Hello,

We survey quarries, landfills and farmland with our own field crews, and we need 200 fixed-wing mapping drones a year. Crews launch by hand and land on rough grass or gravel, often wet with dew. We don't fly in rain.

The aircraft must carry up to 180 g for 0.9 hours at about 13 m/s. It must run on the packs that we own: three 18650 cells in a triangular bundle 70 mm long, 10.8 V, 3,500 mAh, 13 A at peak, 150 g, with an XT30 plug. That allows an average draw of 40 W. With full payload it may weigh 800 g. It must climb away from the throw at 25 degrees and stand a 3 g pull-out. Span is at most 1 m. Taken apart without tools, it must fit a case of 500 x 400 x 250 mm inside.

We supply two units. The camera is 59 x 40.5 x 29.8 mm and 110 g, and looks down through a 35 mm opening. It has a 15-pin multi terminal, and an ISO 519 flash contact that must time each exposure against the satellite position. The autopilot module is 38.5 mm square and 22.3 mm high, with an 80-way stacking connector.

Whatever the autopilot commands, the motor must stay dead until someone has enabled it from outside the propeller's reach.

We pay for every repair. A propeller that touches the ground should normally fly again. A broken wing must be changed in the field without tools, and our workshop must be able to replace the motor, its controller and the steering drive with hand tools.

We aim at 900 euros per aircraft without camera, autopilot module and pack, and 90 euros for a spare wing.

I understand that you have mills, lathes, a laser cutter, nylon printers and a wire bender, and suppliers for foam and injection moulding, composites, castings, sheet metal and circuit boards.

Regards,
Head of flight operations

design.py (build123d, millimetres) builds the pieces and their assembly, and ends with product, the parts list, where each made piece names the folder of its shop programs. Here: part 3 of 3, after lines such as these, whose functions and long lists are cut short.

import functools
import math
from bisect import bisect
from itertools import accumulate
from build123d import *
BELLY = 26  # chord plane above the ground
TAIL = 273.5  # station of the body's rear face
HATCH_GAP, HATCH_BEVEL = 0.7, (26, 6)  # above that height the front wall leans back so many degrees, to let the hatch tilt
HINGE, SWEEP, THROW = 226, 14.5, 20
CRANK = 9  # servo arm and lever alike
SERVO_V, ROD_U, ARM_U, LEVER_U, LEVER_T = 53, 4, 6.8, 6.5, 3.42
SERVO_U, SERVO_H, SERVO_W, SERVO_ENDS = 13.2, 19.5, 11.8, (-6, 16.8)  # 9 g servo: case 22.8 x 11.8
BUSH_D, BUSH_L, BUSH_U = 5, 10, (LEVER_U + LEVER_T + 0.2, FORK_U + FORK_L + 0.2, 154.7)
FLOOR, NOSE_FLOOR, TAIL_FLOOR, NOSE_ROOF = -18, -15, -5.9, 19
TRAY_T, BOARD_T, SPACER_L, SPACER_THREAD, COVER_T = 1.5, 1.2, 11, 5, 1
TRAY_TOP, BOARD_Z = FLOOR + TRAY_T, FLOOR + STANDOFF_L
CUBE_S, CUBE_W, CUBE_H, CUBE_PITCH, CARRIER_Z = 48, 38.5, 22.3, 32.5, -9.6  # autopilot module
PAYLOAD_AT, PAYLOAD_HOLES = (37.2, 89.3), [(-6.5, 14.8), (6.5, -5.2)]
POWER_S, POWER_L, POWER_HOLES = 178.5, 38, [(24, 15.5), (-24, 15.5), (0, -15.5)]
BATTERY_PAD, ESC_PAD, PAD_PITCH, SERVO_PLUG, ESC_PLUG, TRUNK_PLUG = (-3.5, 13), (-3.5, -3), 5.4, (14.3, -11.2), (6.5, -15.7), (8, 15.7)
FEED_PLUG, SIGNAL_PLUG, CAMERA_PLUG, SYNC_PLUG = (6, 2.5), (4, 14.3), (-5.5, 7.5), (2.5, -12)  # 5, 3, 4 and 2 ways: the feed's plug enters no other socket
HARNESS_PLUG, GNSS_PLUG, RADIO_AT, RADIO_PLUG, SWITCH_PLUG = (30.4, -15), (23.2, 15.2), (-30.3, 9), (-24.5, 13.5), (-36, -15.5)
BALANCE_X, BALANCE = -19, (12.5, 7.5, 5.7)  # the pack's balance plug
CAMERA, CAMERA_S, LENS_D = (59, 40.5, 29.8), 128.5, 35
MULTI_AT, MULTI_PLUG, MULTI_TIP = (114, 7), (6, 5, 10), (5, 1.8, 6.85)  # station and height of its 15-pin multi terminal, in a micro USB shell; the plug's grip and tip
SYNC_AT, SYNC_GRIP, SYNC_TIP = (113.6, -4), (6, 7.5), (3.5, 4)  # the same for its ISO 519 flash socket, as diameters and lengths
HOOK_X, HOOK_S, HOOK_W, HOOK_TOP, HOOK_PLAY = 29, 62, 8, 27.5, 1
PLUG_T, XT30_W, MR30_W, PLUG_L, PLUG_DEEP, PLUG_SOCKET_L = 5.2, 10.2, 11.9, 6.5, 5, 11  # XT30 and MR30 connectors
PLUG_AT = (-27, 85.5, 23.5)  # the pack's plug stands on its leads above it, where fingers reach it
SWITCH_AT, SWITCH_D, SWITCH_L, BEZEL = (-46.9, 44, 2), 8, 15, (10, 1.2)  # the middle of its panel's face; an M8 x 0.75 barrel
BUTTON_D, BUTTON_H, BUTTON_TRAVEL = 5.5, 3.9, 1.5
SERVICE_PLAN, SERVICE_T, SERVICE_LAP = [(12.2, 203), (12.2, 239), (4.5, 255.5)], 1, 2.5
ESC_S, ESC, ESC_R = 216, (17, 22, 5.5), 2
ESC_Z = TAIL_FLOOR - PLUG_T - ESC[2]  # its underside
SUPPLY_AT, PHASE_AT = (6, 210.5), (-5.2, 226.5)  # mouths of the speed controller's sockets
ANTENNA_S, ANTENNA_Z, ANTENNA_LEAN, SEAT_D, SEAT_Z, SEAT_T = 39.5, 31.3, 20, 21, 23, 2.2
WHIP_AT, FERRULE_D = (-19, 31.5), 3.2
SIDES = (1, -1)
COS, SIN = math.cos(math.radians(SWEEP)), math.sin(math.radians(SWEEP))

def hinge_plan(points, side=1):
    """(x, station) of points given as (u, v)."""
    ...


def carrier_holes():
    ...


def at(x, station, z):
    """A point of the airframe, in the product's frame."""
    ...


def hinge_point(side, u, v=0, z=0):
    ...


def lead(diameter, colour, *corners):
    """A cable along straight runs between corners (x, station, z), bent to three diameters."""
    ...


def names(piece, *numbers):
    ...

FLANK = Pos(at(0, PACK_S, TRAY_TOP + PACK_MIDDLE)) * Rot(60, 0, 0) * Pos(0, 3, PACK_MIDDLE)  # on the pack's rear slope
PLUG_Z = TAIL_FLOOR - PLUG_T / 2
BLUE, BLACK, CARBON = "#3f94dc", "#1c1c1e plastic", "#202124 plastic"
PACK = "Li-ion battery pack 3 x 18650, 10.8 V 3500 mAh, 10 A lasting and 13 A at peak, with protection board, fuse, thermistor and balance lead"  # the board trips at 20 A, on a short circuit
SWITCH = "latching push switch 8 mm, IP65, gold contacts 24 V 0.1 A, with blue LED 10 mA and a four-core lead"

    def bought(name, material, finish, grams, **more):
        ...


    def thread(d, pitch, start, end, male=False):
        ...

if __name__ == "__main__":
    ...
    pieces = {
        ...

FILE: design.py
        "Autopilot": bought("cube autopilot module with gyros, accelerometers, compass and barometer, 5 V 2 W", "aluminium", "#17181a paint", 33,
                            threads=[thread(2.5, 0.45, (x, y, 0), (x, y, 6)) for x, y in carrier_holes()]),

        "Satellite antenna": bought("dual-band GNSS helix antenna, SMA", "plastic", BLACK, 14, threads=[thread(6.35, 0.706, (0, 0, 2.4), (0, 0, 9))]),
        "SMA jack": bought("angled SMA bulkhead jack with U.FL lead", "brass", "brass", 3, threads=[thread(6.35, 0.706, (0, 0, 0), (0, 0, 9.5), True)]),
        "SMA nut": bought("SMA nut 1/4-36", "brass", "brass", 0.4, threads=[thread(6.35, 0.706, (0, 0, 0), (0, 0, 1.8))]),
        "Link antenna": bought("wire antenna 2.4 GHz 2 dBi with U.FL lead", "plastic", "#35607f plastic", 0.6),
        "Battery": bought(PACK, "plastic", "#121216 plastic", 150),
        "Battery strap": bought("hook-and-loop strap 20 x 1.5 x 160", "fabric", "#2b2b2d fabric", 1.9),
        "Power socket": bought("XT30 power socket 15 A", "PA6", "white plastic", 1), "Power plug": bought("XT30 power plug 15 A", "PA6", "white plastic", 1),
        "Balance plug": bought(PACK, "PA6", "white plastic", 0.3),
        "Camera": bought("mapping camera, 1 inch sensor, with multi terminal (5 V USB, focus, release) and ISO 519 flash socket", "aluminium", "#14141c paint", 110),
        "Camera plug": bought("angled 15-pin multi terminal plug, wired for 5 V, ground, focus and release", "plastic", BLACK, 0.6), "Sync plug": bought("angled ISO 519 flash sync plug", "plastic", BLACK, 0.7),
        "Safety switch": bought(SWITCH, "aluminium", "aluminium", 2.6, threads=[thread(SWITCH_D, 0.75, (0, 0, 0), (0, 0, -SWITCH_L), True)]),
        "Safety button": bought(SWITCH, "PC", "#6fb8ff plastic", 0.2), "Switch nut": bought("panel nut M8 x 0.75", "brass", "brass", 0.6, threads=[thread(SWITCH_D, 0.75, (0, 0, 0), (0, 0, 2))]),
        "Spacer": bought("nylon hexagon spacer M2 x 11, male-female", "PA6", BLACK, 0.18,
                         threads=[thread(2, 0.4, (0, 0, 0), (0, 0, -SPACER_THREAD), True), thread(2, 0.4, (0, 0, SPACER_L), (0, 0, SPACER_L - SPACER_THREAD))]),
        "Pivot pin": bought("carbon fibre tube 3 x 2 x 220", "carbon fibre", CARBON, 1.34), "Cross pin": bought("spring pin ISO 8752 1x8", "spring steel", "steel", 0.03),
        "Magnet": {"bought": "MAGNET 8x1"}, "Clip": {"bought": "DIN6799 1.5"},
        "Service screw": {"bought": "TAPPING 2.2x6.5"}, "Lock screw": {"bought": "TAPPING 2.2x6.5", "finish": "blackened steel"}, "Tail screw": {"bought": "TAPPING 2.2x9.5", "finish": "blackened steel"},
        # The machine screws go in with removable thread-locking compound, which is not among the joins
        "Clamp screw": {"bought": "ISO4762 M2x4"}, "Motor screw": {"bought": "ISO4762 M2x4"}, "Arm screw": {"bought": "ISO7045 M2x4"},
        "Board screw": {"bought": "ISO7045 M2x6"}, "Cover screw": {"bought": "ISO7045 M2x4", "finish": "blackened steel"},
        "Hub screw": {"bought": "ISO4762 M2.5x6"}, "Module screw": {"bought": "ISO4762 M2.5x8"}, "Lever screw": {"bought": "ISO4026 M2x3"},
    }

    bodies = {"airframe": ["Belly-1"], "rotor": ["Motor bell-1", "Motor magnet ring-1", "Propeller hub-1", "Hub screw-1", "Hub screw-2", "Propeller-1", "O-ring-1"], "button": ["Safety button-1"]}
    joints = [{"name": "propeller", "type": "hinge", "on": "airframe", "moves": "rotor", "at": at(0, TAIL + 6, 0), "axis": [0, 1, 0]},
              {"name": "safety", "type": "slide", "on": "airframe", "moves": "button", "at": at(*SWITCH_AT), "axis": [1, 0, 0], "range": [0, BUTTON_TRAVEL], "holds_by": ["Safety switch-1", "Safety button-1"]}]
    drives = [{"joint": "propeller", "by": ["Motor stator-1", "Motor magnet ring-1"], "rated": 0.04, "peak": 0.06, "speed": 92000}]
    loops, wing_steps, linkage_steps = [], [], []
    joins = [["Deck-1", "Belly-1", "glue"], ["Nose cap-1", "Belly-1", "glue"], ["Nose cap-1", "Deck-1", "glue"], ["Tray-1", "Belly-1", "glue"],
             *[[copy, "Tray-1", "glue"] for copy in names("Standoff", 1, 2, 3, 4, 5)], ["Motor socket-1", "Belly-1", "glue"], ["Motor socket-1", "Deck-1", "glue"],
             ["Antenna seat-1", "Deck-1", "glue"], ["Link antenna-1", "Deck-1", "glue"], ["Switch seat-1", "Belly-1", "glue"], ["Switch seat-1", "Deck-1", "glue"], ["Lever guard-1", "Belly-1", "glue"],
             ["Speed controller-1", "Lever guard-1", "snap"], *[[f"{name} socket-1", "Speed controller-1", "solder"] for name in ("Supply", "Phase")],  # the sockets come soldered to its board
             *[[f"{name} plug-1", f"{name} socket-1", "press"] for name in ("Power", "Supply", "Phase")],
             *[[f"{name} plug-1", "Camera-1", "press"] for name in ("Camera", "Sync")],  # held by their contact springs, and pulled by hand
             ["Camera cradle-1", "Deck-1", "clamp"], ["Camera cradle-1", "Camera-1", "clamp"],
             ["Battery strap-1", "Battery-1", "tie"], ["Battery strap-1", "Tray-1", "tie"]]  # closed by its own hooks and loops

    for n, side, hand in ((1, 1, "Right"), (2, -1, "Left")):
        name, out, axis = hand.lower(), [side * COS, -SIN, 0], [COS, -side * SIN, 0]  # a positive angle lowers the trailing edge
        inward, ahead = [-c for c in out], [side * SIN, COS, 0]
        wing, elevon, rib, panel = f"{hand} wing-1", f"{hand} elevon-1", f"{hand} rib-1", f"{hand} panel-1"
        # Shaft and lever stay in the body when the wing is pulled off; with the blade pinched in its fork they turn as one with the elevon
        bodies[f"{name} elevon"] = [elevon, f"Torque rod-{n}", f"Rod plate-{n}", f"Pivot pin-{n}", f"Fork-{n}", f"Shaft-{n}", f"Thrust collar-{n}", f"Lever-{n}", f"Lever screw-{n}", f"Cross pin-{n}"]
        bodies[f"{name} servo arm"] = [f"Servo output-{n}", f"Servo arm-{n}", f"Arm screw-{n}"]
        bodies[f"{name} pushrod"] = [f"Pushrod-{n}", f"Rod clamp-{n}", f"Clamp screw-{n}", f"Clip-{n}", f"Rod retainer-{n}"]
        joints += [{"name": f"{name} elevon", "type": "hinge", "on": "airframe", "moves": f"{name} elevon", "at": hinge_point(side, BUSH_U[2] + BUSH_L / 2), "axis": axis, "range": [-THROW, THROW]},
                   {"name": f"{name} servo", "type": "hinge", "on": "airframe", "moves": f"{name} servo arm", "at": hinge_point(side, SERVO_U, SERVO_V), "axis": axis, "range": [-THROW, THROW]},
                   {"name": f"{name} clamp", "type": "hinge", "on": f"{name} servo arm", "moves": f"{name} pushrod", "at": hinge_point(side, ARM_U + 1, SERVO_V, CRANK), "axis": axis, "range": [-THROW, THROW]}]
        loops.append({"between": [f"{name} pushrod", f"{name} elevon"], "at": hinge_point(side, LEVER_U + LEVER_T / 2, 0, CRANK), "axis": axis})
        drives.append({"joint": f"{name} elevon", "by": [f"Servo case-{n}", f"Servo output-{n}"], "rated": 0.07, "peak": 0.2, "speed": 500})
        joins += [[piece, wing, "glue"] for piece in (panel, rib, f"{hand} front lock-1", f"{hand} edge tape-1", *names("Spar cap", n, n + 2), *names("Spar tube", n, n + 2), *names("Bush", n + 2, n + 4))]
        joins += [[copy, wing, "glue"] for copy in names("Hinge eye", n, n + 2)]
        joins += [[piece, shell, "glue"] for piece in (f"{hand} rear lock-1", f"Lock keeper-{n}", f"Bush-{n}", f"Spar sleeve-{n}") for shell in ("Belly-1", "Deck-1")]
        joins += [[copy, rib, "glue"] for copy in names("Spar tube", n, n + 2)]
        joins += [[f"Servo case-{n}", "Belly-1", "glue"]]  # a bead of hot-melt, which is cut to lift the servo out through the hatch
        joins += [[f"Thrust collar-{n}", f"Shaft-{n}", "glue"]]  # retaining compound
        joins += [[f"Lock clip-{n}", f"Lock keeper-{n}", "snap"], [f"Lock clip-{n + 2}", rib, "snap"],
                  [f"Torque rod-{n}", elevon, "glue"], [f"Rod plate-{n}", elevon, "glue"], [f"Pivot pin-{n}", elevon, "glue"], *[[f"Cross pin-{n}", f"{piece}-{n}", "press"] for piece in ("Torque rod", "Fork")],
                  [f"Rod retainer-{n}", f"Pushrod-{n}", "press"], [f"Clip-{n}", f"Rod clamp-{n}", "snap"], [f"Hatch hook-{n}", "Hatch-1", "glue"],
                  [f"Magnet-{n}", "Deck-1", "glue"], [f"Magnet-{n + 2}", "Hatch-1", "glue"], [f"Magnet-{n}", f"Magnet-{n + 2}", "magnet"]]
        wing_steps += [
            {"group": f"{name} pivot", "steps": [
                {"put": [f"Pivot pin-{n}"]}, {"put": [f"Hinge eye-{n}"], "from": inward, "travel": 100}, {"put": [f"Hinge eye-{n + 2}"], "from": out, "travel": 15}]},
            {"group": f"{name} elevon", "steps": [
                {"put": [elevon]}, {"put": [f"Torque rod-{n}"], "from": [0, 0, -1], "travel": 12}, {"put": [f"Rod plate-{n}"], "from": [0, 0, -1], "travel": 12}, {"put": [f"@{name} pivot"], "from": [0, 0, -1], "travel": 12},
                {"put": [f"Bush-{n + 4}"], "from": inward, "travel": 78}, {"put": [f"Bush-{n + 2}"], "from": inward, "travel": 20}, {"put": [f"Fork-{n}"], "from": inward, "travel": 8},
                {"put": [f"Cross pin-{n}"], "from": [0, 0, -1], "travel": 10}, {"put": [rib], "from": inward, "travel": 22},
                {"put": names("Spar tube", n, n + 2), "from": [-side, 0, 0], "travel": 85}]},  # the tubes stand in the jig until the panel's glue has set
            {"group": f"{name} wing", "steps": [
                {"put": [wing]}, {"put": [f"@{name} elevon"], "from": [0, 0, -1], "travel": 35}, {"put": [panel], "from": [0, 0, -1], "travel": 15},
                {"put": [f"Spar cap-{n}"], "from": [0, 0, 1], "travel": 10}, {"put": [f"Spar cap-{n + 2}"], "from": [0, 0, -1], "travel": 10},
                {"put": [f"{hand} front lock-1"], "from": [0, 1, 0], "travel": 25}, {"put": [f"{hand} edge tape-1"], "from": [0, 1, 0], "travel": 10},
                {"put": [f"Lock clip-{n}"], "from": [-side, 0, 0], "travel": 10}, {"put": [f"Lock screw-{n}"], "from": [0, 0, -1], "travel": 12}]}]
        linkage_steps += [
            {"group": f"{name} shaft", "steps": [
                {"put": [f"Shaft-{n}"]}, {"put": [f"Thrust collar-{n}"], "from": inward, "travel": 80}, {"put": [f"{hand} rear lock-1"], "from": inward, "travel": 80},
                {"put": [f"Bush-{n}"], "from": inward, "travel": 20}, {"put": [f"Lever-{n}"], "from": inward, "travel": 10}, {"put": [f"Lever screw-{n}"], "from": [0, 0, -1], "travel": 5},
                {"put": [f"Pushrod-{n}"], "from": inward, "travel": 8}, {"put": [f"Rod retainer-{n}"], "from": out, "travel": 4}]},
            {"group": f"{name} servo", "steps": [
                {"put": [f"Servo case-{n}", f"Servo output-{n}"]}, {"put": [f"Servo arm-{n}"], "from": inward, "travel": 6}, {"put": [f"Arm screw-{n}"], "from": inward, "travel": 6},
                {"put": [f"Rod clamp-{n}"], "from": inward, "travel": 6}, {"put": [f"Clip-{n}"], "from": [-c for c in ahead], "travel": 5}]},
            {"group": f"{name} linkage", "steps": [
                {"put": [f"@{name} shaft"]}, {"put": [f"@{name} servo"], "from": ahead, "travel": 45}, {"put": [f"Clamp screw-{n}"], "from": inward, "travel": 6}]}]

    UP, DOWN, BACK, FRONT = [0, 0, 1], [0, 0, -1], [0, -1, 0], [0, 1, 0]
    MAST_WAY = [0, math.sin(math.radians(ANTENNA_LEAN)), math.cos(math.radians(ANTENNA_LEAN))]
    order = [
        *wing_steps, *linkage_steps,
        {"group": "tray", "steps": [{"put": ["Tray-1"]}, {"put": names("Standoff", 1, 2, 3, 4, 5), "from": DOWN, "travel": 6}]},
        {"group": "speed controller", "steps": [  # both plugs hang out of the service opening, and are mated there, in the hand
            {"put": ["Speed controller-1", "Supply socket-1", "Phase socket-1"]}, {"put": ["Supply plug-1"], "from": FRONT, "travel": 8}, {"put": ["Phase plug-1"], "from": BACK, "travel": 6}]},
        {"group": "safety switch", "steps": [
            {"put": ["Switch seat-1"]}, {"put": ["Safety switch-1", "Safety button-1"], "from": [-1, 0, 0], "travel": 20}, {"put": ["Switch nut-1"], "from": [1, 0, 0], "travel": 15}]},
        {"group": "avionics", "steps": [
            {"put": ["Avionics shelf-1"]}, {"put": ["Carrier board-1"], "from": UP, "travel": 30}, {"put": ["Autopilot-1"], "from": UP, "travel": 30},
            {"put": names("Module screw", 1, 2, 3, 4), "from": DOWN, "travel": 12}]},
        {"group": "antenna seat", "steps": [
            {"put": ["Antenna seat-1"]}, {"put": ["SMA jack-1"], "from": [-c for c in MAST_WAY], "travel": 18}, {"put": ["SMA nut-1"], "from": MAST_WAY, "travel": 10}]},
        {"group": "motor", "steps": [
            {"put": ["Motor base-1", "Motor stator-1", "Motor bearing-1", "Motor bearing-2", "Motor bell-1", "Motor magnet ring-1"]}, {"put": ["Motor cup-1"], "from": FRONT, "travel": 10},
            {"put": names("Motor screw", 1, 2, 3, 4), "from": FRONT, "travel": 30}, {"put": ["Propeller hub-1"], "from": BACK, "travel": 14},
            {"put": ["Hub screw-1"], "from": UP, "travel": 6}, {"put": ["Hub screw-2"], "from": DOWN, "travel": 6}]},
        {"group": "camera", "steps": [{"put": ["Camera-1"]}, {"put": ["Camera plug-1", "Sync plug-1"], "from": [1, 0, 0], "travel": 8}]},
        {"group": "hatch", "steps": [{"put": ["Hatch-1"]}, {"put": names("Hatch hook", 1, 2) + names("Magnet", 3, 4), "from": DOWN, "travel": 25}]},
        {"put": ["Belly-1"]}, {"put": ["@tray"], "from": UP, "travel": 25}, {"put": ["Power board-1"], "from": UP, "travel": 25}, {"put": names("Spacer", 1, 2, 3), "from": UP, "travel": 25},
        {"put": ["Lever guard-1"], "from": UP, "travel": 25},
        {"put": ["Motor socket-1", *names("Spar sleeve", 1, 2), *names("Lock keeper", 1, 2)], "from": UP, "travel": 25},  # the sleeves lie on the jig's two mandrels until the deck's glue has set
        {"put": ["@right linkage"], "from": UP, "travel": 25}, {"put": ["@left linkage"], "from": UP, "travel": 25},  # the power board's plugs go in now, in the open; the speed controller hangs under the keel on its throttle lead
        {"put": ["Well cover-1"], "path": [[0, 0, 4.6], [0, 45, 0], [0, 0, 30]]}, {"put": names("Cover screw", 1, 2, 3), "from": UP, "travel": 25},
        {"put": ["Deck-1"], "from": UP, "travel": 25}, {"put": ["Nose cap-1"], "from": FRONT, "travel": 12},
        {"put": ["@antenna seat"], "from": UP, "travel": 20}, {"put": ["Link antenna-1", *names("Magnet", 1, 2)], "from": UP, "travel": 12}, {"put": ["@safety switch"], "from": [-1, 0, 0], "travel": 22},
        # The airframe is now bonded shut. All that follows comes out again, and so do the well cover, the power board and the shafts.
        {"put": ["Lock clip-3"], "from": [1, 0, 0], "travel": 10}, {"put": ["Lock clip-4"], "from": [-1, 0, 0], "travel": 10}, {"put": names("Lock screw", 3, 4), "from": DOWN, "travel": 12},
        {"put": ["@avionics"], "path": [[0, -45, 0], [0, 0, 55]]}, {"put": ["Payload board-1"], "path": [[0, -7, 0], [0, 0, 45]]}, {"put": names("Board screw", 1, 2), "from": UP, "travel": 40},
        {"put": ["Satellite antenna-1"], "from": MAST_WAY, "travel": 12}, {"put": ["@motor"], "from": BACK, "travel": 30}, {"put": ["Tail screw-1"], "from": UP, "travel": 15},
        {"put": ["@speed controller"], "from": DOWN, "travel": 20},  # the slack of its leads is pushed in ahead of it
        {"put": ["Service cover-1"], "turn": {"at": at(0, SERVICE_PLAN[0][1] - 2, FLOOR - 1), "axis": [1, 0, 0], "angle": 20}, "path": [[0, -4, -1.5], [0, 0, -25]]},
        {"put": ["Service screw-1"], "from": DOWN, "travel": 10},
        {"put": ["@right wing"], "from": [1, 0, 0], "travel": 80}, {"put": ["@left wing"], "from": [-1, 0, 0], "travel": 80},
        {"put": ["Battery-1", "Power plug-1", "Balance plug-1"], "from": UP, "travel": 55},
        {"put": ["Battery strap-1"], "in_place": "threaded"},  # laid under the tray before that is bonded, and closed here
        {"put": ["Power socket-1"], "path": [[0, -5.5, 0], [0, 0, 30]]},
        {"put": ["Camera cradle-1"], "from": UP, "travel": 45}, {"put": ["@camera"], "from": UP, "travel": 45},
        {"put": ["@hatch"], "turn": {"at": at(0, HOOK_S - 8, HATCH_BEVEL[0]), "axis": [1, 0, 0], "angle": -8}, "path": [[0, -2.8, 0.8], [0, 0, 45]]},
        {"put": ["Propeller-1"], "from": BACK, "travel": 10}, {"put": ["O-ring-1"], "in_place": "tied"}]  # the ring is hooked over the two screws

    #   battery, 9 to 12.6 V, 13 A at peak: pack -> XT30 plug -> 18 AWG pair -> power board, through its 2 milliohm shunt
    #   motor, 9 to 12.6 V, 11 A at peak torque: power board -> 18 AWG pair -> XT30 plug -> 20 A speed controller
    #   servos, 5 V 2 A; avionics, 5 V 2 A: two converters on the power board, behind a 2 A fuse
    #   payload, 5 V 2 A: converter on the payload board, fed by three cores in a five-way plug, behind a 2 A fuse on the power board
    #   receiver and radio, 3.3 V 2 A: converter on the carrier board
    #   in cruise the motor takes 25 W, avionics and camera 3.6 W each and the servos 1 W: 34 W with the converters' loss, so 0.9 h use 81 % of the pack
    #   the launch takes 12.1 A for some seconds; after it the autopilot, which reads the shunt, holds the pack under 10 A
    # Drives and sensors
    #   propeller motor: three phase wires and an MR30 plug from the speed controller, which commutates without a sensor, brakes by shorting the phases and stops when its throttle lead is silent
    #   servos, 0.7 A each: driver and potentiometer inside; three wires each from the power board
    #   throttle, servo pulses, battery voltage and current, avionics rail: seven-core trunk between the power board and the carrier board
    #   gyros, accelerometers, compass, barometer: in the autopilot, on the carrier's stacking connector
    #   camera: four cores from the payload board to its multi terminal (5 V, ground, focus, release), and two back from its flash socket, whose contact shuts at each exposure;
    #     three cores join the payload board to the autopilot's trigger output and the receiver's event input
    #   safety switch, on the nose: four cores to the carrier board, where its contact opens a gate in the throttle line. Released, or with a core broken, it cuts the motor whatever the autopilot sends.
    #     A latch circuit on that board, cleared at power-up, keeps the gate shut until the switch has been released for 50 ms and pressed again.
    #     The autopilot reads it too: it then silences the servos on the ground, and arms only after it has seen the switch released. Its light blinks while the aircraft is safe, and is steady while it is live
    #   satellite antenna and link antenna: coaxial leads to the receiver and the radio
    def spot(board, plug, rise):
        """Where a lead ends on a board whose origin is (x, station, z)."""
        return board[0] + plug[0], board[1] - plug[1], board[2] + BOARD_T + rise

    def over(point, z):
        return *point[:2], z

    POWER, PAYLOAD_BOARD, CARRIER_BOARD = (0, POWER_S, BOARD_Z), (*PAYLOAD_AT, BOARD_Z), (0, CUBE_S, CARRIER_Z)
    PLUG_H, WIRE_Z, LOOP_Z = 4.2, BOARD_Z + BOARD_T + 5.2, -5.4
    SUPPLY_FRONT, PHASE_REAR = SUPPLY_AT[1] - PLUG_L, PHASE_AT[1] + PLUG_L
    COIL_X, COIL_Z, BIGHT_X, BIGHT_Z = 8, 1.5, -15, -14  # how far the slack of the phase wires and of the throttle lead reaches
    cables = []
    # The speed controller comes out of the service opening with all its leads on: the supply lies in a loop under the well cover, the throttle lead in a bight ahead of it,
    # and the phase wires, 71 to 75 long, in a loop between the lever guard and the motor socket
    for pole, colour, offset, way_x, cross in ((0, "red", 2.5, -40, 152), (1, "black", -2.5, -42.4, 154.5)):
        inlet, outlet = [spot(POWER, (x - pole * PAD_PITCH, y), 0) for x, y in (BATTERY_PAD, ESC_PAD)]
        pin_x, pin_z, front, rear, supply_x = PLUG_AT[0] + offset, PLUG_AT[2], PLUG_AT[1] - PLUG_L, PLUG_AT[1] + PLUG_SOCKET_L, SUPPLY_AT[0] - offset
        turn, bight = 171 - 2.2 * pole, 13.4 + 2.2 * pole
        cables += [
            lead(1.6, colour, (pin_x, front, pin_z), (pin_x, front - 5, pin_z), (pin_x, front - 5, 4)),
            lead(1.6, colour, (pin_x, rear, pin_z), (pin_x, rear + 4, pin_z), (way_x, 112, 15.5 - 3 * pole), (way_x, 112, WIRE_Z - 2 * pole), (way_x, 124, WIRE_Z - 2 * pole), (way_x, 140, WIRE_Z),
                 (way_x, cross, WIRE_Z), (inlet[0], cross, WIRE_Z), over(inlet, WIRE_Z), inlet),
            lead(1.6, colour, outlet, over(outlet, LOOP_Z), (outlet[0], turn, LOOP_Z), (bight, turn, LOOP_Z), (bight, 181 + pole, LOOP_Z), (supply_x, 189.5, LOOP_Z),
                 (supply_x, SUPPLY_FRONT - 8, LOOP_Z), (supply_x, SUPPLY_FRONT - 2.5, PLUG_Z), (supply_x, SUPPLY_FRONT, PLUG_Z))]
    for pin, end_z, colour in ((-1, -7.25, "red"), (0, -5.85, "yellow"), (1, -7.25, "black")):
        x, coil, hole_x = PHASE_AT[0] + 3.5 * pin, PHASE_REAR + 6.8 - 1.8 * pin, -3.5 - 1.8 * pin
        cables.append(lead(1.6, colour, (x, PHASE_REAR, PLUG_Z), (x, coil, PLUG_Z), (COIL_X, coil, PLUG_Z), (COIL_X, coil, COIL_Z), (hole_x, coil, COIL_Z), (hole_x, 249, COIL_Z),
                           (-1.7 * pin, 260, end_z + 1.5), (-0.85 * pin, 267, end_z), (-0.85 * pin, TAIL + 3.4, end_z)))
    for side in SIDES:
        for pin, colour in ((-1, "orange"), (0, "red"), (1, "brown")):
            u, v = 29.5 - side * pin * 1.1, 39.3 + side * pin * 1.1
            plug = spot(POWER, (side * SERVO_PLUG[0] + 1.25 * pin, SERVO_PLUG[1] + side * pin * 0.8), PLUG_H)
            cables.append(lead(1, colour, *[(*place, -2.6) for place in hinge_plan([(u, SERVO_V + SERVO_ENDS[0]), (u, v)], side)], over(plug, -2.6), plug))
    throttle, trunk, feed = spot(POWER, (ESC_PLUG[0], ESC_PLUG[1] - 2.4), 2), spot(POWER, (TRUNK_PLUG[0] - 2, TRUNK_PLUG[1] + 2.4), 2), spot(POWER, (TRUNK_PLUG[0] + 4.5, TRUNK_PLUG[1] + 2.4), 2)
    trunk_end, signal_end = [spot(CARRIER_BOARD, (HARNESS_PLUG[0] + x, HARNESS_PLUG[1]), PLUG_H) for x in (1.9, -4.4)]
    feed_end, signal, shutter, sync_end = [spot(PAYLOAD_BOARD, plug, PLUG_H) for plug in (FEED_PLUG, SIGNAL_PLUG, CAMERA_PLUG, SYNC_PLUG)]
    receiver, radio, switch_end = spot(CARRIER_BOARD, GNSS_PLUG, 1.2), spot(CARRIER_BOARD, RADIO_PLUG, 3.2), spot(CARRIER_BOARD, SWITCH_PLUG, PLUG_H)
    sync, switch = (CAMERA[0] / 2 + SYNC_GRIP[1] - 2, SYNC_AT[0] - SYNC_GRIP[0] / 2, SYNC_AT[1]), (SWITCH_AT[0] + SWITCH_L, *SWITCH_AT[1:])
    multi = (CAMERA[0] + MULTI_PLUG[0]) / 2, MULTI_AT[0] - MULTI_PLUG[1] / 2, MULTI_AT[1] - 3
    balance = [(FLANK * Pos(BALANCE_X - x, 0, rise)).position for x, rise in ((BALANCE[0] / 2, BALANCE[2] / 2), (10, BALANCE[2] / 2), (19, 0))]
    cables += [
        *[lead(1, colour, (throttle[0] - out, *throttle[1:]), (throttle[0] - out, 201 - out, throttle[2]), (BIGHT_X, 201 - out, BIGHT_Z), (BIGHT_X, 201 - out, -7.3),
               (out - 5, 201 - out, -7.3), (out - 5, 212, -7.3), (out - 5, 212, ESC_Z + ESC[2])) for out, colour in ((0.6, "white"), (-0.6, "black"))],
        lead(2.2, "black", trunk, (trunk[0], 151.2, trunk[2]), (39.8, 151.2, trunk[2]), (39.8, 142, trunk[2]), (39.8, 130, -6), (40.5, 116, -6), (46.4, 106.5, 1.5), (46.4, 90, 1.5),
             (trunk_end[0], 76, 4.5), over(trunk_end, 4.5), trunk_end),
        lead(1.5, "red", feed, (feed[0], 154.5, feed[2]), (42.8, 154.5, feed[2]), (42.8, 116.5, feed[2]), (45.8, 107, feed[2]), (45.8, 96, -3.4), over(feed_end, -3.4), feed_end),
        lead(1.5, "black", signal, over(signal, 1.4), over(signal_end, 1.4), signal_end),
        lead(1.8, "black", shutter, over(shutter, 22), (multi[0], 93.5, 22), (multi[0], 93.5, multi[2]), multi),  # the arches are slack for lifting the camera out
        lead(1.2, "black", sync, (sync[0], sync[1] - 3.7, sync[2]), (sync[0], sync[1] - 3.7, 19), over(sync_end, 19), sync_end),
        lead(1.5, "black", switch, (-26.8, *switch[1:]), (-26.8, switch[1], 12), (-26.8, 33, 12), (switch_end[0], 33, 10), over(switch_end, 10), switch_end),  # slack for drawing the shelf out
        lead(1.1, "grey", (2.5, ANTENNA_S + 5, 17.6), (8, ANTENNA_S + 5, 17.6), (23.2, 52, 16), (23.2, 52, 4), over(receiver, 4), receiver),  # both have slack for drawing the shelf out
        lead(1.1, "grey", (*WHIP_AT, NOSE_ROOF - 1), (*WHIP_AT, NOSE_ROOF - 4.4), (-22, 37, NOSE_ROOF - 4.4), (-22, 54, NOSE_ROOF - 4.4), (-22, 54, 4), over(radio, 4), radio),
        lead(1.5, "white", *[(point.X, -point.Y, point.Z - BELLY) for point in balance])]

    product = {
        "name": "Fixed-wing mapping drone", "yearly": 200,
        "pieces": pieces, "bodies": bodies, "joins": joins, "joints": joints, "loops": loops, "drives": drives,
        "tools": [{"on": "Camera-1", "at": at(0, CAMERA_S, TRAY_TOP), "payload_kg": 0.18}], "balances": True, "cables": cables, "order": order,
        "show": [{"move": {"safety": BUTTON_TRAVEL}, "seconds": 0.4}, {"move": {"right elevon": -THROW, "left elevon": -THROW}, "seconds": 0.8},
                 {"move": {"propeller": 1080, "right elevon": 0, "left elevon": 0}, "seconds": 1.2, "steady": True},
                 {"move": {"propeller": 2160, "right elevon": -THROW, "left elevon": THROW}, "seconds": 1.2, "steady": True},
                 {"move": {"propeller": 3600, "right elevon": THROW, "left elevon": -THROW}, "seconds": 1.6, "steady": True},
                 {"move": {"propeller": 4680, "right elevon": 0, "left elevon": 0}, "seconds": 1.2, "steady": True}],
        "spec": {"size": [900, 372, None], "grams": 650, "volts": 10.8, "watts": 40, "run_hours": 0.9,  # in cruise
                 "loads": [{"on": f"{hand} wing-1", "newtons": 10, "way": UP, "at": at(side * 235, 185, 10)} for side, hand in ((1, "Right"), (-1, "Left"))]},  # lift in a pull-out at 3 g
    }
